**Hand-over after the visit: brushless gimbal motor with encoder**

The customer builds camera gimbals and panoramic heads. He needs a brushless motor with a built-in encoder for one axis. His present drive has play, which shows in the picture.

**Duty**
- Payload 8 kg, balanced about the axis. With the axis level, its weight acts 100 mm in front of the output face.
- 0.7 N m lasting, 1.4 N m for seconds.
- 900 °/s unloaded on 24 V, turning without end.
- About 5 W while holding 0.7 N m.
- No backlash. Cogging at most 0.02 N m.
- Absolute angle as soon as power is on.

**Fit**
- At most 75 mm across and 55 mm between the two mounting faces, lead not counted. At most 600 g.
- Frame side: four M3 threads on a 30 mm circle and four on 44 mm. Load side: four M4 threads on each of the same circles. On each side the two circles share the same radial lines. On the frame side these stand at 45° to the cable exit.
- Nothing has to pass through the axis.
- His own driver supplies the three phases and limits the current. He solders those wires himself.
- The encoder runs on 3.3 V. Its lead has three wires, at least 400 mm outside the motor, and ends in a JST SH three-way plug.

**Surroundings**
- −20 to 40 °C, dry. Coarse dirt must stay out of the turning parts.

**Business**
- 1,500 a year, at a middle price.
- We are a precision turning and milling shop. Our press gives 25 tonnes, and there is no money for casting or moulding tools.

**Design reasoning**

## What the payload asks

The worst case is a level axis: 80 N, 100 mm in front of the output face. That is 8 N m at the face and about 9 N m at the front bearing. As the shaft turns under this load, its bending reverses.

A balanced payload needs little torque. 0.7 N m holds 80 N with its centre 0.7 / 80 = 8.8 mm off the axis, so the rating covers imperfect balance and acceleration.

## Torque without a gear

| Choice | Taken | Alternative | Why it loses |
|---|---|---|---|
| Drive | load bolted to the rotor | small motor with gears | ordinary gears have play; a strain-wave gear doesn't suit a middle price |
| Rotor | outside the stator, air gap at 30 mm radius | inside; in a 75 mm body the gap falls to about 23.5 mm | (30.2 / 23.5)² = 1.65 times the heat for the same copper |
| Bearings | inside the stator | beyond both ends of the stack | about 11.5 mm longer: 59.5 mm against 55 |
| Encoder | magnet and chip on the axis | magnetic ring round the shaft | keeps a passage free that nobody needs, with a larger magnet |
| Magnet face | flat | arc with an even gap | the flat face opens the gap from 0.47 to 0.59 mm at its edges, which softens the cogging |

## Winding for 24 V

The stator is 60 mm across and 25 mm high, with 24 teeth facing 28 magnets. Slots and poles line up only in small groups, 168 times a turn, so cogging is small.

- **Torque constant:** a 2.2 mm tooth at an estimated 1.75 T carries 2.2 × 25 × 0.95 mm² × 1.75 T = 91 µWb. With eight coils of 85 turns a phase, 1.5 × 14 × 680 × 0.966 × 91 µWb gives about 1.26 N m per ampere of peak phase current.
- **Resistance:** 680 turns × 61 mm of 0.335 mm wire is 41.5 m, or 8.1 Ω a phase.
- **Lasting torque:** 0.59 A, which includes some iron drag. Heat is 1.5 × 0.59² × 8.1 = 4.2 W at 20 °C, and 4.2 × 1.16 = 4.9 W with the winding at 60 °C.
- **Peak torque:** 1.16 A and 16 W, for seconds only.
- **Speed:** 24 V / (1.26 / 1.5 × √3) = 16.5 rad/s, about 158 rpm or 945 °/s before drag. Even 0.04 N m of drag, twice the iron's, takes only 0.04 / 1.26 × 8.1 = 0.26 V of a phase's 13.9 V and leaves about 927 °/s.

At 0.7 N m the resistance takes 4.8 V of the 13.9 V available to a phase. That leaves about 103 rpm. Fewer turns would run faster but need more current from the driver. With 90 turns of 0.3 mm wire the motor would reach only 895 °/s before drag, and make 5.8 W with the winding at 60 °C.

The wire is 0.372 mm across its enamel, so 23 turns lie side by side on a tooth and 85 make four layers. In the slot they nest to 1.35 mm, and half a slot gives 1.68 mm where the fourth layer starts. At the heads they cross and stand 1.5 mm high, which leaves 0.8 mm to the turning ribs. Whether the layers wind so evenly has to be tried.

## Carrying 8 kg on a short shaft

Two 6903 bearings stand 20.5 mm apart, centre to centre. The front one takes 80 × 133 / 20.5 = 520 N, a fifth of its 2,550 N static rating. The rear one takes 440 N.

A wave washer behind the front outer ring preloads the pair with 115 N. A standing payload of 80 N therefore doesn't unload it. A hanging payload goes through the circlip to the rear bearing. All rings slide in with 0.02 mm of room and are bonded under the preload, so no play is left in seats or races.

The shaft is 16.98 mm outside and 12.6 mm inside. Bending at its shoulder is 80 × 109 / 335 mm³ = 26 MPa. Even a notch factor of 2.7 in the 0.3 mm fillet gives 70 MPa, against about 97 MPa of endurance for 6061-T6. The bore saves some 13 g and takes the sensor magnet's holder.

The output threads sit in four ribs, 8 mm wide and 7.5 mm high. The holes are blind, with 0.8 mm of floor, because the coils pass 0.8 mm above. Customer screws may enter 5 mm.

## Keeping dirt out of a 0.5 mm gap

Rotor and base share a 68 mm outside and run 0.5 mm apart. The upper rail of the magnet cage stands 0.65 mm up inside the base's skirt and screens this gap without rubbing. The bearings have shields.

The window for the wires would let dirt in, so a strip of silicone foam closes it behind the solder pads. The cover presses the strip from 4 to 2.8 mm, and silicone bears the heat of soldering.

## Wires and angle at the fixed end

The encoder board hangs from three posts in the cover, 2.3 mm above the sensor magnet. The angle chip, an AS5048A, is 1.2 mm high and leaves a gap of 1.1 mm. By estimate the magnet gives it 57 mT there, and it wants 30 to 70. It runs on 3.3 V and reports absolute angle as PWM on the third wire. Its 100 nF capacitor sits beside it and isn't drawn.

The encoder lead runs in a channel under the cover, is glued there, and leaves through a 15 mm window. The same window exposes three solder pads, 6 mm below the mounting face. A pin header brings the phase ends up to their board, so no loose winding wire reaches the customer's joint.

## Pieces at 1,500 a year

| Piece | Material | Process and what it asks |
|---|---|---|
| Base | aluminium 6061-T6 | turned, milled; hub and both bearing seats in one chucking |
| Cover | aluminium 6061-T6 | turned, milled; window cut last |
| End plate and shaft | aluminium 6061-T6 | turned, milled; journal, shoulder and ring seat in one chucking |
| Rotor ring | steel S355 | turned from tube, painted; carries the magnets' flux |
| Lamination, 68 | electrical steel M270-35A | progressive die; sheets lock together in the press |
| Magnet cage | aluminium 5052-H32 | laser cut flat, rolled |
| Magnet holder | aluminium 6061-T6 | turned |
| Terminal and encoder boards | FR4 | etched |

Only the lamination, at 102,000 a year, earns a die. About 940 mm of cut × 0.35 mm × 400 MPa is 130 kN, or 13 t before stripping force, within our 25 t press.

Bought parts are the bearings, washer, circlip, magnets, winding wire, insulating powder, pin header, solder sleeve, screws, foam strip, angle chip and its capacitor, lead wires and plug.

## Building it against the magnets' pull

1. Fuse epoxy on the locked stack, wind it, solder the star joint and header, then varnish.
2. Slide the rear bearing into the hub with retaining compound. Slide on the stator, whose key steers the pins through their slot. Fit and solder the terminal board.
3. Press the ring on the end plate. Glue in the cage, then the magnets from the middle.
4. Fit the washer and front bearing. Lower the rotor: its journal enters the front bearing before the magnets reach the stack.
5. Press home, fit the circlip and let the compound cure.
6. Add the sensor magnet and the foam strip, then the cover with its encoder board, and last the plug on its lead.

The cover comes off with four screws to reach the boards. A bearing change needs heat.

## Check against the brief

| Target | Verdict |
|---|---|
| 75 mm across, 55 mm between faces | met: 68 and 48 mm |
| 600 g | met: the parts add up to about 555 g, over my own first budget of 506 g |
| 8 kg, level axis | met by calculation for shaft and bearings; the cover joint, the bonds and the air gap, which closes by an estimated 0.05 mm, are to be tested |
| 0.7 and 1.4 N m | to be tested; the tooth flux is an estimate |
| 900 °/s unloaded | to be tested; about 927 °/s by calculation, which rests on the estimated tooth flux |
| About 5 W holding | to be tested; 4.2 W at 20 °C and 4.9 W with the winding at 60 °C by calculation, which rests on the estimated tooth flux |
| Endless turning, no backlash | met: no stops, no gear, preloaded bearings |
| Cogging 0.02 N m | to be tested; estimated under 0.01 |
| Absolute angle, 3.3 V, three-way plug | plug, wires and 3.3 V met; the angle chip's reading over its magnet is to be tested |
| Lead 400 mm | met: about 480 mm |
| Bolt patterns | met: on both the 30 and 44 mm circles four M3 at the frame, at 45° to the cable exit, and four M4 at the load; on each side the two circles share their radial lines |
| −20 to 40 °C | ring stays tight at −20 °C: of 0.09 mm nominal interference, aluminium's greater shrinkage takes 11.6 × 10⁻⁶ × 64.7 × 40 = 0.03 mm; whole motor to be tested |
| Coarse dirt | screened at the running gap; closed at the window by the foam strip behind the pads, to be tested |
| Middle price | not costed; piece costs at 1,500 a year and the die's share are to be worked out before release |

These points stay open:

- The iron's hysteresis adds about 0.02 N m of drag, by estimate; it is to be measured.
- A stalled motor can draw 1.7 A and make 36 W. There is no temperature sensor, so the driver must limit it, falling back to 0.6 A after a time that a heating test has to set. The customer has yet to say whether his driver can do this.
- There is no brake; an unbalanced payload falls when power fails. Whether the gimbal needs a brake is a question for the customer.
- Jolts above nearly 5 g exceed the front bearing's static rating. If he expects harder ones, that bearing must grow.
- On the cover, only 0.1 mm of metal separates each outer M3 thread from the neighbouring screw's sink at the face. The cover screws and their bosses must be turned away from the threads' radial lines.

design.py (build123d, millimetres) builds the pieces and their assembly, and ends with product, the parts list, where each made piece names the folder of its shop programs. Its other words: bodies: what moves as one, the first standing still; joins: how the copies of a body hold; joints: a tree, each at 0 in the pose drawn; flexible: thin and springy; cables: drawn only; order: each copy with the way it comes from, and how far; show: about six seconds of the product at work; stands: false if it is held, hung or bolted down; mounted: what a wall, door or bench holds; part_of: the larger machine; in_place: wound, tied or threaded where it sits; carries: the load of its use; yearly: how many are made in a year; spec: the ratings, loads, sizes and flows of such a product; drives: what moves each axis; tools: tool points with their payload.

FILE: design.py
"""Direct-drive gimbal motor 6025 with magnetic encoder: a 24-slot, 28-pole outrunner on a hollow shaft."""
import math

from build123d import *


# ---- Envelope. Names that end in _Z are heights over the output face.
BODY_D = 68
HEIGHT = 48
RUNNING_GAP = 0.5
EDGE = 0.3                      # edge break and lead-in
GLUE = 0.03                     # bond line
PATTERN = 45                    # all bolt patterns stand at this angle to the window
MOUNT_CIRCLES = (30, 44)
WINDOW_ANGLE = -90

# ---- Cover
COVER_D, COVER_H, COVER_BEVEL = 62.4, 4.3, 1
SPIGOT_D, SPIGOT_H = 60, 1.2
SPIGOT_PLAY = 0.1
SEAM = 0.1                      # the rim stands clear, so that the screws clamp on the spigot's top
MOUNT_THREAD = 3                # the user's screws may enter 6.5 mm
SCREW_CIRCLE = 53.5
SCREW_D, SCREW_PITCH, SCREW_SOCKET = 3, 0.5, 2                         # DIN 7991 M3
SCREW_HEAD_D, SCREW_HEAD_H = 6, 1.7                                    # the largest head that the standard allows
SCREW_LENGTH, SCREW_CLEAR = 8, 3.2
SINK_D, SINK_RECESS = 6.3, 0.2
SCREW_Z = HEIGHT - SINK_RECESS - (SINK_D - SCREW_D) / 2 + SCREW_HEAD_H
WINDOW_W, WINDOW_Y, WINDOW_R = 15, -23, 2
GROOVES, GROOVE_PITCH, GROOVE_DEPTH, GROOVE_ANGLE = 30, 0.4, 0.1, 120
PLATE_T = COVER_H + SEAM - SPIGOT_H
POST_CIRCLE, POST_D, POST_H, POST_ANGLE = 18, 5, 2.2, 90               # posts for the encoder board
POST_THREAD, POST_CORE, POST_TAPPED, POST_DRILLED = 2, 1.6, 3.6, 4.2
CHANNEL_W, CHANNEL_DEPTH, CHANNEL_Y, CHANNEL_R = 5, 1.1, -7, 1.6       # way of the encoder lead

# ---- Bearings, 6903 ZZ, back to back. A wave washer behind the front outer ring loads them with 115 N, more than the payload weighs.
# The rings slide into place, and their retaining compound cures under that load: no play is left in races or seats, and no ring creeps.
# The rated load, 100 mm out, puts 520 N on the front one, a fifth of its static rating of 2550 N.
BEARING_BORE, BEARING_D, BEARING_W = 17, 30, 7
INNER_RING_D, OUTER_RING_BORE = 21.2, 21.6
SHIELD_D, SHIELD_SETBACK = 26.5, 0.4
BEARING_FIT = 0.02                                                     # room for the retaining compound
BEARING_SEAT, JOURNAL_D = BEARING_D + BEARING_FIT, BEARING_BORE - BEARING_FIT
FRONT_Z, BEARING_SPAN = 9, 20.5
WAVE_D, WAVE_BORE, WAVE_T, WAVES = 29.5, 24.5, 0.5, 3                  # 130 N/mm
WAVE_FREE, WAVE_FITTED = 2.9, 2
CLIP_T, CLIP_GROOVE_D, CLIP_GROOVE_W, CLIP_MARGIN = 1, 16.2, 1.1, 1.2  # DIN 471 17 x 1
CLIP_BACK, CLIP_LUG, CLIP_EYE, CLIP_GAP = 2.3, 3.8, 1.7, 1.6
HUB_Z = FRONT_Z
REAR_Z = FRONT_Z + BEARING_SPAN
CLIP_Z = REAR_Z + BEARING_W

# ---- Stator
SLOTS, STATOR_D, STATOR_BORE = 24, 60, 34
SHEET, SHEET_PITCH, SHEETS = 0.35, 0.368, 68                           # 25 high, at a stacking factor of 0.95
LOCKS, LOCK_CIRCLE, LOCK_D, LOCK_H = 6, 37.2, 1, 0.2                   # half-shears that lock the sheets together in the die
TOOTH_W, SLOT_ROOT, SLOT_TOP, SLOT_NECK, SLOT_OPENING = 2.2, 18.5, 29, 29.5, 1.8
TIP_R = 0.2
KEYWAY_R, KEYWAY_DEPTH, KEY_PLAY = 3.2, 0.8, 0.1                       # a round key clocks the stator on the hub
KEYWAY_Y = KEYWAY_DEPTH - STATOR_BORE / 2 - KEYWAY_R
STACK_Z = 10
COAT_T, COAT_SETBACK, COAT_MASK_D = 0.2, 0.1, 38.6                     # epoxy in the slots and on the ends; tooth faces and yoke stay bare
COIL_FROM, COIL_TO, COIL_SIDES, COIL_HEAD = 20, 28.6, (1.1, 1.9), 1.5
TURNS, WIRE_D, MEAN_TURN = 85, 0.335, 61
WINDING = "AabBCcaABbcC" * 2                                           # lower case is wound the other way
LINK_RADII = {"A": 24, "B": 25.5, "C": 27}                             # where each phase runs from coil to coil
STAR_SIZE = (8, 1.8, 1.2)
HEADER_H, PIN_W, PIN_L, PIN_SETBACK = 2.5, 0.64, 5.7, 0.8              # pin header that takes the three phase ends
TOOTH_ANGLE = 360 / SLOTS
FLANK = math.radians(TOOTH_ANGLE / 2)                                  # the teeth are parallel, so a slot's flanks lean
SLOT_APEX = TOOTH_W / 2 / math.sin(FLANK)
ROOT_R = (SLOT_ROOT - SLOT_APEX) / (1 / math.sin(FLANK) - 1)           # the root is one full round
FIRST_TOOTH = WINDOW_ANGLE - 2 * TOOTH_ANGLE                           # the three phases start under the window
STACK_H = (SHEETS - 1) * SHEET_PITCH + SHEET
WOUND_H = STACK_H + 2 * COAT_T
WOUND_Z = STACK_Z - COAT_T
COIL_TOP_Z = WOUND_Z + WOUND_H + COIL_HEAD

# ---- Base, in heights over the end of its hub
RIM_H, LAND_D, SLOPE_H = 8.1, 63.5, 2.2
LAND = HEIGHT - COVER_H - SEAM - HUB_Z
SKIRT = LAND - RIM_H
BASE_H = LAND + SPIGOT_H
SKIRT_BORE, SKIRT_DEPTH, FLOOR_T = 66, 3, 2.5
FLOOR = SKIRT + SKIRT_DEPTH + FLOOR_T
HUB_D = STATOR_BORE - 0.1                                              # room for the stack's scatter and the retaining compound
FRONT_SHOULDER, REAR_SHOULDER = BEARING_W + WAVE_FITTED, REAR_Z - HUB_Z
HUB_SHOULDER_D, HUB_SHOULDER = 36, STACK_Z + STACK_H - HUB_Z
ABUTMENT_D, ABUTMENT_W, RELIEF_D, CLIP_ROOM_D = 25, 1, 30.5, 31.5
CAVITY_D, BAY_D, BAY_ANGLE, BAY_R = 47.5, 57, 74, 3.3                  # encoder cavity and its three bays
RECESS_W, RECESS_Y, RECESS_R = 15, -28.5, 1.6                          # seat of the terminal board
PASSAGE_SIZE = (11, 4.4)                                               # way of the pin header

# ---- Boards
BOARD_T = 1
PAD_SIZE, PAD_PITCH, PAD_Y, TINNING = (1.8, 2.7), 2.54, -25.6, 0.15
TERMINAL_PLAY = 0.2
TERMINAL_L, TERMINAL_HOLE, TERMINAL_HOLE_Y = 10, 1.1, -20.5
EAR_SPAN, EAR_Y, EAR_W, EAR_FILLET = 16.8, -18.6, 5.2, 1               # ears for its two screws, under the cover
TERMINAL_Y = RECESS_Y + TERMINAL_PLAY + TERMINAL_L / 2
TERMINAL_Z = HUB_Z + FLOOR                                             # it lies flat on the floor, its pads 6 under the mounting face
ENCODER_D, BOARD_SCREW_HOLE = 24, 2.2
LEAD_HOLE, LEAD_HOLE_PITCH, LEAD_HOLE_Y = 0.6, 1.5, -9
BOARD_SCREW_LENGTH, BOARD_SCREW_HEAD = 4, (4, 1.6)                     # ISO 7045 M2
ENCODER_Z = HEIGHT - PLATE_T - POST_H                                  # its back; the chip hangs toward the magnet
CHIP_BODY, CHIP_RAISE = (5, 4.4, 1.1), 0.1                             # AS5048A in TSSOP-14
CHIP_LEAD, CHIP_PITCH = (0.25, 6.4, 0.25), 0.65
STRIP_Y, STRIP_W, STRIP_FREE = -22.4, 2.4, 4                           # foam that closes the window behind the pads
STRIP_H = HEIGHT - PLATE_T - TERMINAL_Z - BOARD_T                      # pressed under the cover

# ---- Rotor
# The magnets are flat toward the teeth, so the air gap of 0.47 opens toward their edges: the cogging stays under 0.01 N m.
POLES, MAGNET_L, MAGNET_W, MAGNET_T = 28, 25, 5.5, 1.85
RING_BORE, RING_Z, RING_PRESS = 64.7, 6, 0.09                          # still tight at -20 C
RING_H = HUB_Z + SKIRT - RUNNING_GAP - RING_Z
FACE_T, WEB_T, RIB_W, RIM_BORE = 7.5, 1.2, 8, 62.6                     # the coil heads pass 0.8 over the ribs
POCKET_FROM, POCKET_TO, POCKET_R = 12, 31, 5
CAGE_T, CAGE_PLAY, CAGE_SEAM = 0.61, 0.15, 0.2                         # rolled ladder that spaces the magnets
CAGE_D, CAGE_RAIL = RING_BORE - 2 * GLUE, STACK_Z - FRONT_Z
CAGE_WINDOW = (MAGNET_W + CAGE_PLAY, MAGNET_L + CAGE_PLAY)
CAGE_H = CAGE_WINDOW[1] + 2 * CAGE_RAIL
OUTPUT_THREAD, OUTPUT_PITCH, OUTPUT_BEVEL = 4, 0.7, 1
OUTPUT_TAPPED, OUTPUT_DRILLED = 5.6, 6.7                               # blind, so that no screw reaches the winding; screws may enter 5 mm
SHAFT_BORE = 12.6
SHOULDER_D, SHOULDER_R = 20, 0.3                                       # 26 MPa of bending under the rated load, under 70 in the fillet
SHAFT_END_Z = CLIP_Z + CLIP_T + CLIP_MARGIN
HOLDER_D, HOLDER_LIP, HOLDER_H, HOLDER_POCKET = 14.5, 0.6, 4, 6.1
SENSOR_D, SENSOR_H = 6, 2.5
HOLDER_Z = SHAFT_END_Z + HOLDER_LIP

# ---- Encoder lead, with a JST SH three-way plug
LEAD_D, LEAD_LAY = 0.8, 55                                             # 28 AWG, the thickest that the contacts take
LEAD_Z = HEIGHT - PLATE_T + CHANNEL_DEPTH - 0.6
BEAD_Y, BEAD_L, BEAD_H = -19.2, 5.4, 1.6                                 # strain relief
PLUG_L, PLUG_W, PLUG_H, PLUG_EARS, PLUG_PITCH = 5, 4, 2.8, 6, 1
PLUG_AT, PLUG_HEADING = (-10.6, -45.2, PLUG_H / 2), 192
CONTACT_SIZE, CONTACT_SETBACK = (3.4, 0.7, 1.3), 1
LEAD_ROUTE = [(-0.4, -27, 45.6), (-0.6, -31, 46), (-1.4, -35, 45.7), (-3.5, -39.5, 42.7), (-8, -45.3, 34), (-11.6, -53.7, 21), (-13, -61, 13),
              (-12.5, -74, 5.5), (-7, -90, 1.6), (10, -104, 1.1), (32, -108, 1.1), (50, -101, 1.1), (56, -89, 1.1), (53, -73, 1.1), (48, -62, 1.1),
              (39, -53, 1.1), (28, -46.5, 1.1), (17, -43, 1.1), (1, -44.5, 1.1), (-8, -50, 1.1), (-15, -61, 1.1), (-17, -78, 1.1), (-9, -98, 1.1),
              (10, -111, 1.6), (32, -112, 3.2), (50, -102, 3.2), (56, -89, 3.2), (57, -79, 3.2), (54.5, -69, 3.2), (46.5, -59, 3.2), (32, -46.5, 3.2),
              (19, -43.5, 3.2), (9, -44.3, 3.2), (0, -44.4, 3.2), (-5.5, -44.3, 2)]

ON_FLOOR = (Align.CENTER, Align.CENTER, Align.MIN)
HANGING = (Align.CENTER, Align.CENTER, Align.MAX)


def polar(radius, angle, z=0):
    return Vector(radius * math.cos(math.radians(angle)), radius * math.sin(math.radians(angle)), z)


def half_section(*corners):
    """The section of a turned piece, through (diameter, z) corners; a third number breaks that corner by so much."""
    points = [Vector(c[0] / 2, c[1]) for c in corners]
    outline = []
    for k, (corner, here) in enumerate(zip(corners, points)):
        neighbours = (points[k - 1], points[(k + 1) % len(points)])
        outline += [here + (other - here).normalized() * corner[2] for other in neighbours] if len(corner) > 2 else [here]
    return Plane.XZ * Face(Wire.make_polygon(outline))


def slot_corners(coat=0):
    """A stator slot about +x, as (x, y, corner radius), bare or inside a coat."""
    apex, top, opening = SLOT_APEX + coat / math.sin(FLANK), SLOT_TOP - coat, SLOT_OPENING / 2 - coat
    side = [(top, (top - apex) * math.tan(FLANK), TIP_R), (SLOT_NECK - coat, opening, TIP_R), (STATOR_D / 2 + 1, opening, 0)]
    return [(apex, 0, ROOT_R - coat), *((x, -y, r) for x, y, r in side), *side[::-1]]


def slot_sketch(coat=0):
    with BuildSketch(mode=Mode.PRIVATE) as slot:
        Polygon(*[(x, y) for x, y, _ in slot_corners(coat)], align=None)
        for x, y, radius in slot_corners(coat):
            if radius:
                fillet(slot.vertices().sort_by_distance((x, y, 0))[0], radius)
    return slot.sketch


# ---------------------------------------------------------------- fixed side

def make_cover():
    """Encoder cover and mounting face. Origin: the middle of that face."""
    with BuildPart() as cover:
        revolve(half_section((0, 0), (COVER_D, 0, COVER_BEVEL), (COVER_D, -COVER_H), (SPIGOT_D, -COVER_H, EDGE), (SPIGOT_D, -PLATE_T), (0, -PLATE_T)), Axis.Z)
        flank = GROOVE_DEPTH * math.tan(math.radians(GROOVE_ANGLE / 2))
        with BuildSketch(Plane.XZ):                     # ring pattern in the middle
            with Locations(*[((k + 1) * GROOVE_PITCH, 0) for k in range(GROOVES)]):
                Polygon((-flank, 0), (0, -GROOVE_DEPTH), (flank, 0), align=None)
        revolve(axis=Axis.Z, mode=Mode.SUBTRACT)
        with BuildSketch(Plane.XY.offset(-PLATE_T)):    # posts
            with PolarLocations(POST_CIRCLE / 2, 3, POST_ANGLE):
                Circle(POST_D / 2)
        extrude(amount=-POST_H)
        with Locations((0, 0, -PLATE_T - POST_H)), PolarLocations(POST_CIRCLE / 2, 3, POST_ANGLE):
            Cylinder(POST_THREAD / 2, POST_TAPPED, align=ON_FLOOR, mode=Mode.SUBTRACT)
            Cylinder(POST_CORE / 2, POST_DRILLED, align=ON_FLOOR, mode=Mode.SUBTRACT)
        with BuildSketch(Plane.XY.offset(-PLATE_T)):    # lead channel
            with Locations((0, CHANNEL_Y)):
                RectangleRounded(CHANNEL_W, COVER_D / 2, CHANNEL_R, align=(Align.CENTER, Align.MAX))
        extrude(amount=CHANNEL_DEPTH, mode=Mode.SUBTRACT)
        with BuildSketch():                             # window
            with Locations((0, WINDOW_Y)):
                RectangleRounded(WINDOW_W, COVER_D / 2, WINDOW_R, align=(Align.CENTER, Align.MAX))
        extrude(amount=-COVER_H, mode=Mode.SUBTRACT)
        for circle in MOUNT_CIRCLES:
            with PolarLocations(circle / 2, 4, PATTERN):
                Hole(MOUNT_THREAD / 2)
        with Locations((0, 0, -SINK_RECESS)), PolarLocations(SCREW_CIRCLE / 2, 4, PATTERN):
            CounterSinkHole(SCREW_CLEAR / 2, SINK_D / 2, counter_sink_angle=90)
    return cover.part


def bay_sketch():
    """A bay of the encoder cavity between two screw bosses, about +x."""
    with BuildSketch(mode=Mode.PRIVATE) as bay:
        Polygon((0, 0), polar(BAY_D, -BAY_ANGLE / 2), polar(BAY_D, BAY_ANGLE / 2), align=None)
        Circle(BAY_D / 2, mode=Mode.INTERSECT)
        fillet(bay.vertices().group_by(Axis.X)[-1], BAY_R)
        Circle(CAVITY_D / 2 - 2 * BAY_R, mode=Mode.SUBTRACT)
    return bay.sketch


def make_base():
    """Base with its bearing hub. Origin: the free end of the hub."""
    rear_seat = REAR_SHOULDER + BEARING_W
    with BuildPart() as base:
        revolve(half_section(
            (HUB_D, 0, EDGE), (HUB_D, HUB_SHOULDER), (HUB_SHOULDER_D, HUB_SHOULDER), (HUB_SHOULDER_D, SKIRT + SKIRT_DEPTH),
            (SKIRT_BORE, SKIRT + SKIRT_DEPTH), (SKIRT_BORE, SKIRT), (BODY_D, SKIRT, EDGE), (BODY_D, LAND - SLOPE_H), (LAND_D, LAND),
            (SPIGOT_D - SPIGOT_PLAY, LAND), (SPIGOT_D - SPIGOT_PLAY, BASE_H, EDGE), (CAVITY_D, BASE_H), (CAVITY_D, FLOOR),
            (CLIP_ROOM_D, FLOOR, EDGE), (CLIP_ROOM_D, rear_seat), (BEARING_SEAT, rear_seat, EDGE), (BEARING_SEAT, REAR_SHOULDER),
            (ABUTMENT_D, REAR_SHOULDER), (ABUTMENT_D, REAR_SHOULDER - ABUTMENT_W), (RELIEF_D, REAR_SHOULDER - ABUTMENT_W),
            (RELIEF_D, FRONT_SHOULDER + ABUTMENT_W), (ABUTMENT_D, FRONT_SHOULDER + ABUTMENT_W), (ABUTMENT_D, FRONT_SHOULDER),
            (BEARING_SEAT, FRONT_SHOULDER), (BEARING_SEAT, 0, EDGE)), Axis.Z)
        with BuildSketch(Plane.XY.offset(FLOOR)):       # bays
            with PolarLocations(0, 3, WINDOW_ANGLE + 90, 270):
                add(bay_sketch())
        extrude(amount=BASE_H - FLOOR, mode=Mode.SUBTRACT)
        with BuildSketch(Plane.XY.offset(FLOOR)):       # seat of the terminal board
            with Locations((0, RECESS_Y)):
                RectangleRounded(RECESS_W, TERMINAL_L + 2 * TERMINAL_PLAY, RECESS_R, align=(Align.CENTER, Align.MIN))
        extrude(amount=BASE_H - FLOOR, mode=Mode.SUBTRACT)
        with BuildSketch(Plane.XY.offset(FLOOR)):       # passage for the pin header, and the board's screw holes
            with Locations((0, TERMINAL_HOLE_Y)):
                SlotOverall(*PASSAGE_SIZE)
            with Locations((0, EAR_Y)), GridLocations(EAR_SPAN, 0, 2, 1):
                Circle(POST_THREAD / 2)
        extrude(amount=-FLOOR_T, mode=Mode.SUBTRACT)
        with Locations((0, KEYWAY_Y, 0)):               # keyway, on the window's side
            Cylinder(KEYWAY_R, HUB_SHOULDER, align=ON_FLOOR, mode=Mode.SUBTRACT)
        with Locations((0, 0, BASE_H)), PolarLocations(SCREW_CIRCLE / 2, 4, PATTERN):
            Hole(SCREW_D / 2)
    return base.part


def make_lamination():
    """One stator sheet; its key points to the window."""
    with BuildPart() as lamination:
        with BuildSketch():
            Circle(STATOR_D / 2)
            Circle(STATOR_BORE / 2, mode=Mode.SUBTRACT)
            with Locations((0, KEYWAY_Y)):
                Circle(KEYWAY_R - KEY_PLAY)
            with PolarLocations(0, SLOTS, TOOTH_ANGLE / 2):
                add(slot_sketch(), mode=Mode.SUBTRACT)
        extrude(amount=SHEET)
        with PolarLocations(LOCK_CIRCLE / 2, LOCKS):    # a peg above and a pit below, at the root of every fourth tooth
            Cylinder(LOCK_D / 2, SHEET + LOCK_H, align=ON_FLOOR)
            Cylinder(LOCK_D / 2, LOCK_H, align=ON_FLOOR, mode=Mode.SUBTRACT)
    return lamination.part


def make_slot_insulation():
    """Epoxy fused on the stack, which keeps the wire off the iron. Origin: the middle of the stack's lower face."""
    with BuildPart() as coat:
        with BuildSketch(Plane.XY.offset(-COAT_T)):
            Circle(STATOR_D / 2 - COAT_SETBACK)
            with PolarLocations(0, SLOTS, TOOTH_ANGLE / 2):
                add(slot_sketch(COAT_T), mode=Mode.SUBTRACT)
        extrude(amount=WOUND_H)
        with BuildSketch():                             # the iron, with a bond line in the slots
            Circle(STATOR_D / 2)
            with PolarLocations(0, SLOTS, TOOTH_ANGLE / 2):
                add(slot_sketch(GLUE), mode=Mode.SUBTRACT)
        extrude(amount=STACK_H, mode=Mode.SUBTRACT)
        with Locations((0, 0, -COAT_T), (0, 0, STACK_H)):       # masked, to seat on the hub's shoulder
            Cylinder(COAT_MASK_D / 2, COAT_T, align=ON_FLOOR, mode=Mode.SUBTRACT)
    return coat.part


def make_coil():
    """Eighty-five turns round one tooth. Origin: the middle of its inner end; the tooth points to +x."""
    core_w = TOOTH_W + 2 * COAT_T
    with BuildPart() as coil:
        for x, side in zip((0, COIL_TO - COIL_FROM), COIL_SIDES):
            with BuildSketch(Plane.YZ.offset(x)):
                RectangleRounded(core_w + 2 * side, WOUND_H + 2 * COIL_HEAD, min(side, COIL_HEAD))
        loft(ruled=True)
        Box(2 * COIL_TO, core_w, WOUND_H, mode=Mode.SUBTRACT)
    return coil.part


def make_star_joint():
    """The three phase ends, soldered together in a shrunk sleeve; they enter from -x."""
    with BuildPart() as joint:
        Box(*STAR_SIZE, align=ON_FLOOR)
        fillet(joint.edges().filter_by(Axis.X), EDGE)
    return joint.part


def make_phase_header():
    """Body of the three-way pin header. Origin: the middle of its underside."""
    with BuildPart() as header:
        Box(3 * PAD_PITCH, PAD_PITCH, HEADER_H, align=ON_FLOOR)
        chamfer(header.edges().group_by(Axis.Z)[-1], EDGE)
        with Locations((0, 0, PIN_SETBACK)), GridLocations(PAD_PITCH, 0, 3, 1):
            Box(PIN_W, PIN_W, HEADER_H, align=ON_FLOOR, mode=Mode.SUBTRACT)
    return header.part


def make_phase_pin():
    """A phase end is wrapped and soldered round it; its point finds the hole in the terminal board."""
    with BuildPart() as pin:
        Box(PIN_W, PIN_W, PIN_L, align=ON_FLOOR)
        chamfer(pin.edges().group_by(Axis.Z)[-1], PIN_W / 3)
    return pin.part


def make_phase_terminal():
    """The solder on a pad, to which the driver's wire is joined."""
    with BuildPart() as terminal:
        with BuildSketch():
            SlotOverall(PAD_SIZE[1], PAD_SIZE[0], rotation=90)
        extrude(amount=TINNING)
        fillet(terminal.edges().group_by(Axis.Z)[-1], TINNING * 2 / 3)
    return terminal.part


def terminal_sketch():
    """The terminal board's outline: a tongue that lies in the window, and two ears."""
    ears, width = EAR_Y - TERMINAL_Y, RECESS_W - 2 * TERMINAL_PLAY
    with BuildSketch(mode=Mode.PRIVATE) as outline:
        RectangleRounded(width, TERMINAL_L, RECESS_R)
        with Locations((0, ears)):
            SlotCenterToCenter(EAR_SPAN, EAR_W)
        fillet([outline.vertices().sort_by_distance((side * width / 2, ears - EAR_W / 2, 0))[0] for side in (-1, 1)], EAR_FILLET)
    return outline.sketch


def make_terminal_board():
    with BuildPart() as board:
        with BuildSketch():
            add(terminal_sketch())
            with Locations((0, TERMINAL_HOLE_Y - TERMINAL_Y)), GridLocations(PAD_PITCH, 0, 3, 1):
                Circle(TERMINAL_HOLE / 2, mode=Mode.SUBTRACT)
            with Locations((0, EAR_Y - TERMINAL_Y)), GridLocations(EAR_SPAN, 0, 2, 1):
                Circle(BOARD_SCREW_HOLE / 2, mode=Mode.SUBTRACT)
        extrude(amount=BOARD_T)
    return board.part


def make_encoder_board():
    """The angle chip stands in the middle of its upper face."""
    with BuildPart() as board:
        with BuildSketch():
            Circle(ENCODER_D / 2)
            with PolarLocations(POST_CIRCLE / 2, 3, POST_ANGLE):
                Circle(BOARD_SCREW_HOLE / 2, mode=Mode.SUBTRACT)
            with Locations((0, LEAD_HOLE_Y)), GridLocations(LEAD_HOLE_PITCH, 0, 3, 1):
                Circle(LEAD_HOLE / 2, mode=Mode.SUBTRACT)
        extrude(amount=BOARD_T)
    return board.part


def make_angle_chip():
    """AS5048A. Origin: the middle of its seat on the board."""
    with BuildPart() as chip:
        with Locations((0, 0, CHIP_RAISE)):
            Box(*CHIP_BODY, align=ON_FLOOR)
        with GridLocations(CHIP_PITCH, 0, 7, 1):
            Box(*CHIP_LEAD, align=ON_FLOOR)
    return chip.part


def make_foam_strip():
    """As it sits, pressed between the terminal board and the cover; the lead's bead of adhesive sinks into its top."""
    with BuildPart() as strip:
        Box(RECESS_W, STRIP_W, STRIP_H, align=ON_FLOOR)
        with Locations((0, 0, STRIP_H)):
            Box(CHANNEL_W, STRIP_W, BEAD_H - CHANNEL_DEPTH, align=HANGING, mode=Mode.SUBTRACT)
    return strip.part


def make_strain_relief():
    """A bead of adhesive round the three wires. Origin: the channel's floor."""
    with BuildPart() as bead:
        Box(CHANNEL_W, BEAD_L, BEAD_H, align=HANGING)
        fillet(bead.edges().group_by(Axis.Z)[0], EDGE)
        with BuildSketch(Plane.XZ):
            with Locations((0, LEAD_Z - (HEIGHT - PLATE_T + CHANNEL_DEPTH))), GridLocations(PLUG_PITCH, 0, 3, 1):
                Circle(LEAD_D / 2)
        extrude(amount=BEAD_L, both=True, mode=Mode.SUBTRACT)
    return bead.part


def make_plug():
    """JST SHR-03V-S-B. Origin: where the wires enter; it mates toward +x."""
    length, width, height = CONTACT_SIZE
    ahead = (Align.MIN, Align.CENTER, Align.CENTER)
    with BuildPart() as plug:
        Box(PLUG_L, PLUG_W, PLUG_H, align=ahead)
        chamfer(plug.edges().group_by(Axis.X)[-1], 0.2)
        Box(1, PLUG_EARS, PLUG_H - 0.8, align=ahead)                        # ears to pull it by
        Box(PLUG_L / 2, PLUG_W + 0.7, 0.8, align=(Align.MIN, Align.CENTER, Align.MAX))      # keys
        with GridLocations(0, PLUG_PITCH, 1, 3):
            Box(CONTACT_SETBACK + length, width, height, align=ahead, mode=Mode.SUBTRACT)
            Box(CONTACT_SETBACK, LEAD_D, height, align=ahead, mode=Mode.SUBTRACT)
            Box(PLUG_L, 0.4, 0.8, align=ahead, mode=Mode.SUBTRACT)          # mouths for the header's pins
            with Locations((PLUG_L - 1.8, 0, 0)):                           # windows of the locking lances
                Box(0.4, width, PLUG_H, align=ON_FLOOR, mode=Mode.SUBTRACT)
    return plug.part


def make_contact():
    """JST SSH-003T-P0.2: crimp barrel and fork."""
    with BuildPart() as contact:
        Box(*CONTACT_SIZE, align=(Align.MIN, Align.CENTER, Align.CENTER))
        with Locations((CONTACT_SIZE[0], 0, 0)):
            Box(CONTACT_SIZE[0], 0.2, CONTACT_SIZE[2], mode=Mode.SUBTRACT)
    return contact.part


def make_cover_screw():
    """DIN 7991 M3 x 8. Origin: the middle of the head's top."""
    rim = SCREW_HEAD_H - (SCREW_HEAD_D - SCREW_D) / 2
    with BuildPart() as screw:
        revolve(half_section((0, 0), (SCREW_HEAD_D, 0), (SCREW_HEAD_D, -rim), (SCREW_D, -SCREW_HEAD_H), (SCREW_D, -SCREW_LENGTH, EDGE), (0, -SCREW_LENGTH)), Axis.Z)
        with BuildSketch():
            RegularPolygon(SCREW_SOCKET / 2, 6, major_radius=False)
        extrude(amount=-1.3, mode=Mode.SUBTRACT)
    return screw.part


def make_board_screw():
    """ISO 7045 M2 x 4."""
    head_d, head_h = BOARD_SCREW_HEAD
    with BuildPart() as screw:
        Cylinder(head_d / 2, head_h, align=ON_FLOOR)
        fillet(screw.edges().sort_by(Axis.Z)[-1], head_h / 2)
        Cylinder(POST_THREAD / 2, BOARD_SCREW_LENGTH, align=HANGING)
        chamfer(screw.edges().sort_by(Axis.Z)[0], 0.24)
        with Locations((0, 0, head_h)), PolarLocations(0, 2, 0, 180):       # cross recess
            Box(2, 0.5, 0.9, align=HANGING, mode=Mode.SUBTRACT)
    return screw.part


def make_outer_ring():
    """6903 ZZ: outer ring."""
    with BuildPart() as ring:
        revolve(half_section((OUTER_RING_BORE, 0), (BEARING_D, 0, EDGE), (BEARING_D, BEARING_W, EDGE), (OUTER_RING_BORE, BEARING_W)), Axis.Z)
        with Locations((0, 0, 0), (0, 0, BEARING_W)):   # the shields lie below the faces
            Cylinder(SHIELD_D / 2, 2 * SHIELD_SETBACK, mode=Mode.SUBTRACT)
    return ring.part


def make_wave_washer():
    """As it sits, pressed down from WAVE_FREE to WAVE_FITTED."""
    rise, angles = (WAVE_FITTED - WAVE_T) / 2, range(0, 360, 10)
    edges = [Edge.make_spline([polar(d / 2, a, rise * (1 - math.cos(math.radians(WAVES * a)))) for a in angles], periodic=True) for d in (WAVE_BORE, WAVE_D)]
    with BuildPart() as washer:
        extrude(Face.make_surface_from_curves(*edges), amount=WAVE_T, dir=(0, 0, 1))
    return washer.part


# ---------------------------------------------------------------- turning side

def make_inner_ring():
    with BuildPart() as ring:
        revolve(half_section((BEARING_BORE, 0, EDGE), (INNER_RING_D, 0), (INNER_RING_D, BEARING_W), (BEARING_BORE, BEARING_W, EDGE)), Axis.Z)
    return ring.part


def pocket_sketch():
    """A pocket of the end plate, between the ribs along +x and +y."""
    with BuildSketch(mode=Mode.PRIVATE) as pocket:
        Circle(POCKET_TO)
        Circle(POCKET_FROM, mode=Mode.SUBTRACT)
        with Locations((RIB_W / 2, RIB_W / 2)):
            Rectangle(BODY_D, BODY_D, align=Align.MIN, mode=Mode.INTERSECT)
        fillet(pocket.vertices(), POCKET_R)
    return pocket.sketch


def make_end_plate():
    """Output flange and hollow shaft, in one piece. Origin: the middle of the output face.
    The journal has one size all along, so the front bearing guides the rotor from before the magnets reach the stack until it is home."""
    spigot_d = RING_BORE + RING_PRESS
    with BuildPart() as plate:
        revolve(half_section(
            (SHAFT_BORE, 0, EDGE), (BODY_D, 0, OUTPUT_BEVEL), (BODY_D, RING_Z), (spigot_d, RING_Z), (spigot_d, FRONT_Z, EDGE), (RIM_BORE, FRONT_Z),
            (RIM_BORE, FACE_T), (SHOULDER_D, FACE_T), (SHOULDER_D, FRONT_Z), (JOURNAL_D, FRONT_Z), (JOURNAL_D, SHAFT_END_Z, EDGE),
            (SHAFT_BORE, SHAFT_END_Z, EDGE)), Axis.Z)
        fillet(plate.edges().filter_by(GeomType.CIRCLE).sort_by_distance((JOURNAL_D / 2, 0, FRONT_Z))[0], SHOULDER_R)
        with BuildSketch(Plane.XY.offset(CLIP_Z + CLIP_T)):         # groove for DIN 471 17 x 1
            Circle(BEARING_BORE)
            Circle(CLIP_GROOVE_D / 2, mode=Mode.SUBTRACT)
        extrude(amount=-CLIP_GROOVE_W, mode=Mode.SUBTRACT)
        with BuildSketch(Plane.XY.offset(WEB_T)):
            with PolarLocations(0, 4, PATTERN):
                add(pocket_sketch())
        extrude(amount=FACE_T - WEB_T, mode=Mode.SUBTRACT)
        for circle in MOUNT_CIRCLES:
            with PolarLocations(circle / 2, 4, PATTERN):
                Cylinder(OUTPUT_THREAD / 2, OUTPUT_TAPPED, align=ON_FLOOR, mode=Mode.SUBTRACT)
                Cylinder((OUTPUT_THREAD - OUTPUT_PITCH) / 2, OUTPUT_DRILLED, align=ON_FLOOR, mode=Mode.SUBTRACT)
    return plate.part


def make_rotor_ring():
    """The magnets' back iron, and the outer skin."""
    with BuildPart() as ring:
        revolve(half_section((RING_BORE, 0, EDGE), (BODY_D, 0), (BODY_D, RING_H, EDGE), (RING_BORE, RING_H, EDGE)), Axis.Z)
    return ring.part


def make_magnet_cage():
    """A ladder of sheet, rolled to the ring's bore, with a window for each magnet. Its upper rail screens the running gap."""
    with BuildPart() as cage:
        Cylinder(CAGE_D / 2, CAGE_H, align=ON_FLOOR)
        Hole(CAGE_D / 2 - CAGE_T)
        with Locations((0, 0, CAGE_RAIL)), PolarLocations(CAGE_D / 2, POLES):
            Box(4 * CAGE_T, *CAGE_WINDOW, align=ON_FLOOR, mode=Mode.SUBTRACT)
        with Locations((CAGE_D / 2, 0, 0)):             # the rails' ends meet in the first window
            Box(4 * CAGE_T, CAGE_SEAM, CAGE_H, align=ON_FLOOR, mode=Mode.SUBTRACT)
    return cage.part


def make_pole_magnet():
    """Round at the back and flat in front. Origin: the middle of its glued back, at the lower end."""
    back = RING_BORE / 2 - GLUE
    with BuildPart() as magnet:
        with BuildSketch():
            with Locations((-back, 0)):
                Circle(back)
            Rectangle(2 * MAGNET_T, MAGNET_W, mode=Mode.INTERSECT)
        extrude(amount=MAGNET_L)
    return magnet.part


def make_circlip():
    """DIN 471 17 x 1, as it sits in its groove."""
    with BuildPart() as clip:
        with BuildSketch():
            with Locations((-CLIP_BACK / 4, 0)):
                Circle(CLIP_GROOVE_D / 2 + CLIP_BACK * 3 / 4)
            lugs = [((CLIP_GROOVE_D + CLIP_LUG) / 2 - EDGE, side * (CLIP_GAP + CLIP_LUG) / 2) for side in (-1, 1)]
            with Locations(*lugs):
                RectangleRounded(CLIP_LUG, CLIP_LUG, 1)
                Circle(CLIP_EYE / 2, mode=Mode.SUBTRACT)
            Circle(CLIP_GROOVE_D / 2, mode=Mode.SUBTRACT)
            Rectangle(BEARING_D, CLIP_GAP, align=(Align.MIN, Align.CENTER), mode=Mode.SUBTRACT)
        extrude(amount=CLIP_T)
    return clip.part


def make_magnet_holder():
    """Plugs the shaft and centres the sensor magnet. Origin: the middle of its upper face."""
    plug_d = SHAFT_BORE - 2 * GLUE
    with BuildPart() as holder:
        revolve(half_section((0, 0), (HOLDER_D, 0, EDGE), (HOLDER_D, -HOLDER_LIP), (plug_d, -HOLDER_LIP), (plug_d, -HOLDER_H, EDGE), (0, -HOLDER_H)), Axis.Z)
        Hole(HOLDER_POCKET / 2, SENSOR_H)
        chamfer(holder.edges().filter_by(GeomType.CIRCLE).group_by(Axis.Z)[-1].sort_by(SortBy.RADIUS)[0], EDGE)
    return holder.part


def make_sensor_magnet():
    with BuildPart() as magnet:
        Cylinder(SENSOR_D / 2, SENSOR_H, align=ON_FLOOR)
        chamfer(magnet.edges().filter_by(GeomType.CIRCLE), 0.15)
    return magnet.part


# ---------------------------------------------------------------- wiring

STAR_PLACE = Rot(0, 0, FIRST_TOOTH + TOOTH_ANGLE / 2) * Pos(LINK_RADII["B"], 0, COIL_TOP_Z) * Rot(0, 0, 90)
PLUG_PLACE = Pos(PLUG_AT) * Rot(0, 0, PLUG_HEADING)


def cable(d, finish, stations):
    return {"d": d, "finish": finish, "through": [["stator", [round(v, 3) for v in at], [round(v, 3) for v in Vector(way).normalized()]] for at, way in stations]}


def over_coils(radius, tooth, lift, climb=0):
    """A station over the coil heads, heading toward the next tooth."""
    angle = FIRST_TOOTH + tooth * TOOTH_ANGLE
    return polar(radius, angle, COIL_TOP_Z + lift), polar(1, angle + 90, climb)


def phase_wires(phase):
    """A phase's lead up to its pin, the seven links between its coils, and its end in the star joint."""
    teeth = [k for k, letter in enumerate(WINDING) if letter.upper() == phase]
    radius, side = LINK_RADII[phase], "ABC".index(phase) - 1
    x, y, bend = side * PAD_PITCH, TERMINAL_HOLE_Y - PAD_PITCH / 2 - WIRE_D, 3 * WIRE_D
    low, high = COIL_TOP_Z + WIRE_D / 2, COIL_TOP_Z + HEADER_H
    if side:                                            # along the coil heads, from the teeth on either side
        start, onward = over_coils(-y, teeth[0], WIRE_D / 2)
        lying = [(start, onward * -side), ((x + side * bend, y, low), (-side, 0, 0))]
    else:
        lying = [((x, y - bend, low), (0, 1, 0))]
    rising = [((x, y, z), (0, 0, 1)) for z in (low + bend, high)]
    wires = [cable(WIRE_D, "copper", [*lying, *rising, ((x, TERMINAL_HOLE_Y - PIN_W / 2, high + bend), (0, 1, 0))])]
    for a, b in zip(teeth, teeth[1:]):
        between = [over_coils(radius, k + 0.5, 2 * WIRE_D) for k in range(a, b)]
        wires.append(cable(WIRE_D, "copper", [over_coils(radius, a, WIRE_D / 2, 0.1), *between, over_coils(radius, b, WIRE_D / 2, -0.1)]))
    star = (STAR_PLACE * Pos(-STAR_SIZE[0] / 2, -side * 0.4, STAR_SIZE[2] / 2)).position
    between = [over_coils(radius, k + 0.5, 2 * WIRE_D) for k in range(teeth[-1], SLOTS - 2)]
    wires.append(cable(WIRE_D, "copper", [over_coils(radius, teeth[-1] - 0.1, WIRE_D / 2, 0.1), *between, (star, over_coils(radius, 0.5, 0)[1])]))
    return wires


def lead_wire(side, finish):
    """One wire of the encoder lead: up from the board, along the channel, out of the window, twisted with the others, into the plug."""
    route = Edge.make_spline([Vector(p) for p in LEAD_ROUTE])
    out, bend = (0, -1, 0), LEAD_Z - ENCODER_Z
    stations = [((side * LEAD_HOLE_PITCH, LEAD_HOLE_Y, ENCODER_Z - 0.3), (0, 0, 1)), ((side * LEAD_HOLE_PITCH, LEAD_HOLE_Y - bend - 0.3, LEAD_Z), out),
                ((side * PLUG_PITCH, BEAD_Y + BEAD_L / 2, LEAD_Z), out), ((side * PLUG_PITCH, WINDOW_Y + 1, LEAD_Z), out)]
    twists = [*range(30, 360, 30), *range(360, 360 * round(route.length / LEAD_LAY - 1) + 1, 60)]     # the first turn is twice as long
    count, throw = len(twists) - 1, LEAD_D * 0.6
    for k, twist in enumerate(twists):
        ahead, lay = route.tangent_at(k / count), LEAD_LAY * (2 if twist < 360 else 1)
        left = Vector(0, 0, 1).cross(ahead).normalized()
        up, turn = ahead.cross(left), math.radians(120 * side + twist)
        spoke, swirl = up * math.cos(turn) + left * math.sin(turn), left * math.cos(turn) - up * math.sin(turn)
        stations.append((route.position_at(k / count) + spoke * throw, ahead + swirl * (2 * math.pi * throw / lay)))
    stations += [((PLUG_PLACE * Pos(x, side * PLUG_PITCH, 0)).position, polar(1, PLUG_HEADING)) for x in (-1, CONTACT_SETBACK)]
    return cable(LEAD_D, finish, stations)

if __name__ == "__main__":
    lamination, coil = make_lamination(), make_coil()
    outer_ring, inner_ring, pole_magnet = make_outer_ring(), make_inner_ring(), make_pole_magnet()
    cover_screw, board_screw, contact = make_cover_screw(), make_board_screw(), make_contact()
    pin, terminal = make_phase_pin(), make_phase_terminal()
    poles = [Rot(0, 0, k * 360 / POLES) * Pos(RING_BORE / 2 - GLUE, 0, STACK_Z) for k in range(POLES)]
    teeth = [Rot(0, 0, FIRST_TOOTH + k * TOOTH_ANGLE) for k in range(SLOTS)]
    bearings = [Pos(0, 0, z) for z in (FRONT_Z, REAR_Z)]
    assembly = Compound(children=[
        Pos(0, 0, HUB_Z) * make_base(),  # Base-1
        Pos(0, 0, HEIGHT) * make_cover(),  # Cover-1
        *[Pos(polar(SCREW_CIRCLE / 2, PATTERN + 90 * k, SCREW_Z)) * cover_screw for k in range(4)],  # Cover screw
        *[Pos(0, 0, STACK_Z + k * SHEET_PITCH) * lamination for k in range(SHEETS)],  # Lamination
        Pos(0, 0, STACK_Z) * make_slot_insulation(),  # Slot insulation-1
        *[tooth * Pos(COIL_FROM, 0, WOUND_Z + WOUND_H / 2) * coil for tooth in teeth],  # Coil
        STAR_PLACE * make_star_joint(),  # Star joint-1
        Pos(0, TERMINAL_Y, TERMINAL_Z) * make_terminal_board(),  # Terminal board-1
        *[Pos(side * PAD_PITCH, PAD_Y, TERMINAL_Z + BOARD_T) * terminal for side in (-1, 0, 1)],  # Phase terminal
        Pos(0, TERMINAL_HOLE_Y, COIL_TOP_Z) * make_phase_header(),  # Phase header-1
        *[Pos(side * PAD_PITCH, TERMINAL_HOLE_Y, COIL_TOP_Z + PIN_SETBACK) * pin for side in (-1, 0, 1)],  # Phase pin
        Pos(0, 0, FRONT_Z + BEARING_W) * make_wave_washer(),  # Wave washer-1
        *[place * outer_ring for place in bearings],  # Bearing outer ring
        *[place * inner_ring for place in bearings],  # Bearing inner ring
        Pos(0, 0, 0) * make_end_plate(),  # End plate and shaft-1
        Pos(0, 0, RING_Z) * make_rotor_ring(),  # Rotor ring-1
        Pos(0, 0, FRONT_Z) * make_magnet_cage(),  # Magnet cage-1
        *[place * pole_magnet for place in poles[::2]],  # North magnet
        *[place * pole_magnet for place in poles[1::2]],  # South magnet
        Pos(0, 0, CLIP_Z) * make_circlip(),  # Circlip-1
        Pos(0, 0, HOLDER_Z) * make_magnet_holder(),  # Magnet holder-1
        Pos(0, 0, HOLDER_Z - SENSOR_H) * make_sensor_magnet(),  # Sensor magnet-1
        Pos(0, 0, ENCODER_Z) * Rot(0, 180, 0) * make_encoder_board(),  # Encoder board-1
        Pos(0, 0, ENCODER_Z - BOARD_T) * Rot(0, 180, 0) * make_angle_chip(),  # Angle chip-1
        Pos(0, STRIP_Y, TERMINAL_Z + BOARD_T) * make_foam_strip(),  # Foam strip-1
        *[Pos(polar(POST_CIRCLE / 2, POST_ANGLE + 120 * k, ENCODER_Z - BOARD_T)) * Rot(180, 0, 0) * board_screw for k in range(3)],  # Board screw
        *[Pos(side * EAR_SPAN / 2, EAR_Y, TERMINAL_Z + BOARD_T) * board_screw for side in (-1, 1)],  # Board screw
        Pos(0, BEAD_Y, HEIGHT - PLATE_T + CHANNEL_DEPTH) * make_strain_relief(),  # Strain relief-1
        PLUG_PLACE * make_plug(),  # Plug-1
        *[PLUG_PLACE * Pos(CONTACT_SETBACK, side * PLUG_PITCH, 0) * contact for side in (-1, 0, 1)],  # Plug contact
    ])


def copies(name, count):
    return [f"{name}-{k + 1}" for k in range(count)]


LAMINATIONS, COILS = copies("Lamination", SHEETS), copies("Coil", SLOTS)
MAGNETS = [f"{('North', 'South')[k % 2]} magnet-{k // 2 + 1}" for k in range(POLES)]
TERMINALS, PINS, BOARD_SCREWS = copies("Phase terminal", 3), copies("Phase pin", 3), copies("Board screw", 5)
UP, DOWN = [0, 0, 1], [0, 0, -1]
ANODISED = "black anodised"
SHAFT = "End plate and shaft-1"
PLUG = "JST SH plug SHR-03V-S-B with SSH-003T contacts, 3 ways, 1 A 50 V"
HEADER = "pin header 1 x 3, 2.54 mm pitch, tinned pins 0.64 square, 3 A"

product = {
    "name": "Gimbal motor 6025 with magnetic encoder",
    "yearly": 1500,
    "pieces": {
        "Base": {"folder": "base", "material": "aluminium 6061-T6", "finish": ANODISED},
        "Cover": {"folder": "cover", "material": "aluminium 6061-T6", "finish": ANODISED},
        "End plate and shaft": {"folder": "end_plate", "material": "aluminium 6061-T6", "finish": ANODISED},
        "Rotor ring": {"folder": "rotor_ring", "material": "structural steel S355", "finish": "black paint"},  # electrocoat
        "Magnet holder": {"folder": "magnet_holder", "material": "aluminium 6061-T6", "finish": "aluminium"},
        "Magnet cage": {"folder": "magnet_cage", "material": "aluminium 5052-H32", "finish": ANODISED},
        # The strip is to EN 10106, sold fully annealed, with C5 insulation on both sides
        "Lamination": {"folder": "lamination", "material": "electrical steel M270-35A", "finish": "steel"},
        "Terminal board": {"folder": "terminal_board", "material": "FR4", "finish": "black plastic"},
        "Encoder board": {"folder": "encoder_board", "material": "FR4", "finish": "green plastic"},
        "Angle chip": {"bought": "magnetic angle sensor AS5048A, TSSOP-14, 3.3 V, PWM output", "material": "resin", "finish": "black plastic", "grams": 0.05},
        "Foam strip": {"bought": f"self-adhesive silicone foam strip {RECESS_W} x {STRIP_W}, {STRIP_FREE} thick", "material": "silicone", "finish": "black plastic",
                       "grams": 0.04, "flexible": True},
        "Coil": {"bought": f"enamelled copper winding wire {WIRE_D} mm, {TURNS} turns wound on the tooth", "material": "copper", "finish": "copper",
                 "grams": round(TURNS * MEAN_TURN * math.pi * WIRE_D ** 2 / 4 * 0.00896, 2)},
        "Star joint": {"bought": "heat-shrink solder sleeve 1.6 x 8", "material": "PET", "finish": "black plastic", "grams": 0.05},
        "Slot insulation": {"bought": "epoxy resin coating powder, class B, fused on 0.2 mm thick", "material": "resin", "finish": "green plastic"},
        "Phase header": {"bought": HEADER, "material": "PBT-GF30", "finish": "black plastic"},
        "Phase pin": {"bought": HEADER, "material": "phosphor bronze", "finish": "tin"},
        "Phase terminal": {"bought": "solder Sn99.3Cu0.7, reflowed on the pad", "material": "tin", "finish": "tin", "grams": 0.005},
        **{f"{pole} magnet": {"bought": f"NdFeB bread-loaf magnet N42H {MAGNET_L} x {MAGNET_W} x {MAGNET_T}, nickel plated, {pole.lower()} pole on the flat face",
                              "material": "NdFeB", "finish": "nickel", "grams": round(MAGNET_L * MAGNET_W * MAGNET_T * 0.0075, 1)} for pole in ("North", "South")},
        "Sensor magnet": {"bought": "NdFeB disc magnet N35H 6 x 2.5, diametrically magnetised, two poles, nickel plated", "material": "NdFeB", "finish": "nickel",
                          "grams": 0.5},
        "Bearing outer ring": {"bought": "BEARING 6903", "grams": 12},
        "Bearing inner ring": {"bought": "BEARING 6903", "grams": 5},
        "Wave washer": {"bought": f"wave spring washer {WAVE_BORE} x {WAVE_D} x {WAVE_T}, {WAVES} waves, free height {WAVE_FREE}, 115 N at {WAVE_FITTED} mm",
                        "material": "spring steel", "finish": "blackened steel", "flexible": True},
        "Circlip": {"bought": "circlip DIN 471 17 x 1", "material": "spring steel", "finish": "blackened steel", "flexible": True},
        "Cover screw": {"bought": "countersunk socket screw DIN 7991 M3 x 8, 10.9", "material": "bolt steel 23MnB4", "finish": "blackened steel",
                        "threads": [{"male": True, "d": SCREW_D, "pitch": SCREW_PITCH, "from": [0, 0, -SCREW_HEAD_H], "to": [0, 0, -SCREW_LENGTH]}]},
        "Board screw": {"bought": "ISO7045 M2x4", "finish": "stainless steel"},
        "Strain relief": {"bought": "epoxy adhesive, one bead", "material": "resin", "finish": "black plastic", "grams": 0.04},
        "Plug": {"bought": PLUG, "material": "PA6", "finish": "white plastic", "grams": 0.04},
        "Plug contact": {"bought": PLUG, "material": "phosphor bronze", "finish": "tin", "grams": 0.01},
    },
    "bodies": {
        "stator": ["Base-1"],
        "rotor": [SHAFT, "Rotor ring-1", "Magnet cage-1", *MAGNETS, *copies("Bearing inner ring", 2), "Circlip-1", "Magnet holder-1", "Sensor magnet-1"],
    },
    "joins": [
        *[[a, b, "glue"] for a, b in zip(LAMINATIONS, LAMINATIONS[1:])],            # locked peg in pit by the die, then bonded by the dipping varnish
        *[[sheet, "Base-1", "glue"] for sheet in LAMINATIONS],                      # retaining compound, with the key
        ["Slot insulation-1", LAMINATIONS[0], "glue"], ["Slot insulation-1", LAMINATIONS[-1], "glue"],
        *[[coil, "Slot insulation-1", "tie"] for coil in COILS],                    # wound round the tooth, then varnished
        ["Star joint-1", "Coil-1", "glue"], ["Phase header-1", "Coil-3", "glue"], ["Strain relief-1", "Cover-1", "glue"],
        ["Angle chip-1", "Encoder board-1", "solder"], ["Foam strip-1", "Terminal board-1", "glue"],
        *[[piece, "Terminal board-1", "solder"] for piece in TERMINALS + PINS],
        *[[ring, "Base-1", "glue"] for ring in copies("Bearing outer ring", 2)],    # retaining compound, cured under the wave washer's load
        *[[ring, SHAFT, "glue"] for ring in copies("Bearing inner ring", 2)],       # likewise
        ["Rotor ring-1", SHAFT, "press"],                                           # pressed on with retaining compound
        *[[piece, "Rotor ring-1", "glue"] for piece in ("Magnet cage-1", *MAGNETS)],
        ["Circlip-1", SHAFT, "snap"],                                               # opened with pliers and let into its groove
        ["Magnet holder-1", SHAFT, "glue"], ["Sensor magnet-1", "Magnet holder-1", "glue"],
    ],
    "joints": [{"name": "pan", "type": "hinge", "on": "stator", "moves": "rotor", "at": [0, 0, FRONT_Z + (BEARING_SPAN + BEARING_W) / 2], "axis": UP}],
    # Direct drive, 1.26 N m/A and 158 rpm before drag at 24 V. Rated: 0.59 A, 4.9 W of heat when warm. Peak: 1.16 A, 16 W, which the driver allows for seconds only.
    "drives": [{"joint": "pan", "by": ["Coil-1", "North magnet-1"], "rated": 0.7, "peak": 1.4, "speed": 900, "brake": False}],
    "tools": [{"on": SHAFT, "at": [0, 0, 0], "payload_kg": 8}],         # balanced about the axis
    # Rails, both from the host's field-oriented driver, which also holds the stop circuit:
    #   24 V, 1.7 A at most, three phases: pads of the terminal board, pins of the header, eight coils a phase (8.1 ohms), star joint.
    #   3.3 V, 15 mA: plug, red wire, encoder board, black wire. The white wire takes the angle back as PWM.
    # There is no brake, fan or other sensor.
    "cables": [*[wire for phase in "ABC" for wire in phase_wires(phase)],
               lead_wire(-1, "red plastic"), lead_wire(0, "black plastic"), lead_wire(1, "white plastic")],
    "order": [
        {"group": "wound stator", "steps": [
            {"put": LAMINATIONS[:1]},                                               # the die stacks and locks the sheets, and the core leaves it in one piece
            *[{"put": [sheet], "from": UP, "travel": 5} for sheet in LAMINATIONS[1:]],
            {"put": ["Slot insulation-1"], "in_place": "poured"},
            {"put": COILS, "in_place": "wound"},
            {"put": ["Star joint-1"], "from": UP, "travel": 5},
            {"put": ["Phase header-1", *PINS], "from": UP, "travel": 5}]},          # bedded in epoxy, in line with the key; the phase ends are soldered on
        {"group": "rotor", "steps": [
            {"put": [SHAFT]},
            {"put": ["Rotor ring-1"], "from": UP, "travel": 35},
            {"put": ["Magnet cage-1"], "from": UP, "travel": 32},
            # each magnet is set into its window from the middle, so that its glue isn't wiped off
            *[{"put": [magnet], "path": [list(polar(-5, k * 360 / POLES)), [0, 0, 32]]} for k, magnet in enumerate(MAGNETS)]]},
        {"group": "terminals", "steps": [{"put": ["Terminal board-1"]}, {"put": TERMINALS, "from": UP, "travel": 3}]},    # printed as paste and reflowed
        {"group": "sensor plug", "steps": [{"put": ["Magnet holder-1"]}, {"put": ["Sensor magnet-1"], "from": UP, "travel": 5}]},
        {"group": "encoder", "steps": [
            {"put": ["Encoder board-1"]},
            {"put": ["Angle chip-1"], "from": DOWN, "travel": 3},                   # reflowed on the board
            {"put": ["Cover-1"], "from": UP, "travel": 10},
            {"put": BOARD_SCREWS[:3], "from": DOWN, "travel": 10},                  # with threadlocker
            {"put": ["Strain relief-1"], "in_place": "poured"}]},
        {"put": ["Base-1"]},
        {"put": ["Bearing outer ring-2", "Bearing inner ring-2"], "from": UP, "travel": 20},
        {"put": ["@wound stator"], "from": DOWN, "travel": 40},                     # the key steers the pins through their passage
        {"put": ["@terminals"], "from": UP, "travel": 10},
        {"put": BOARD_SCREWS[3:], "from": UP, "travel": 10},                        # with threadlocker; then the pins are soldered from above
        {"put": ["Wave washer-1"], "from": DOWN, "travel": 14},
        {"put": ["Bearing outer ring-1", "Bearing inner ring-1"], "from": DOWN, "travel": 12},
        {"put": ["@rotor"], "from": DOWN, "travel": 40},                            # pressed home against the wave washer before the compound sets
        {"put": ["Circlip-1"], "from": UP, "travel": 12},
        {"put": ["@sensor plug"], "from": UP, "travel": 12},
        {"put": ["Foam strip-1"], "from": UP, "travel": 12},
        {"put": ["@encoder"], "from": UP, "travel": 12},
        {"put": copies("Cover screw", 4), "from": UP, "travel": 14},                # with threadlocker
        {"put": ["Plug-1", *copies("Plug contact", 3)], "from": UP, "travel": 5},   # each contact is crimped on its wire and pushed in from behind
    ],
    "show": [{"move": {"pan": 90}, "seconds": 1.2}, {"move": {"pan": -90}, "seconds": 1.5},
             {"move": {"pan": 360}, "seconds": 2.3, "steady": True}, {"move": {"pan": 0}, "seconds": 1.5}],
    "stands": False,
    "mounted": ["Cover-1"],
    "part_of": "camera gimbal",
    "carries": [{"on": [SHAFT], "newtons": 80}],
    "spec": {"size": [None, None, HEIGHT], "grams": 555, "volts": 24, "watts": 5,
             "loads": [{"on": SHAFT, "newtons": 80, "way": [1, 0, 0], "at": [0, 0, -100]}],
             "mates": [[piece, f"PCD {circle}"] for piece in ("Cover-1", SHAFT) for circle in MOUNT_CIRCLES]},
}
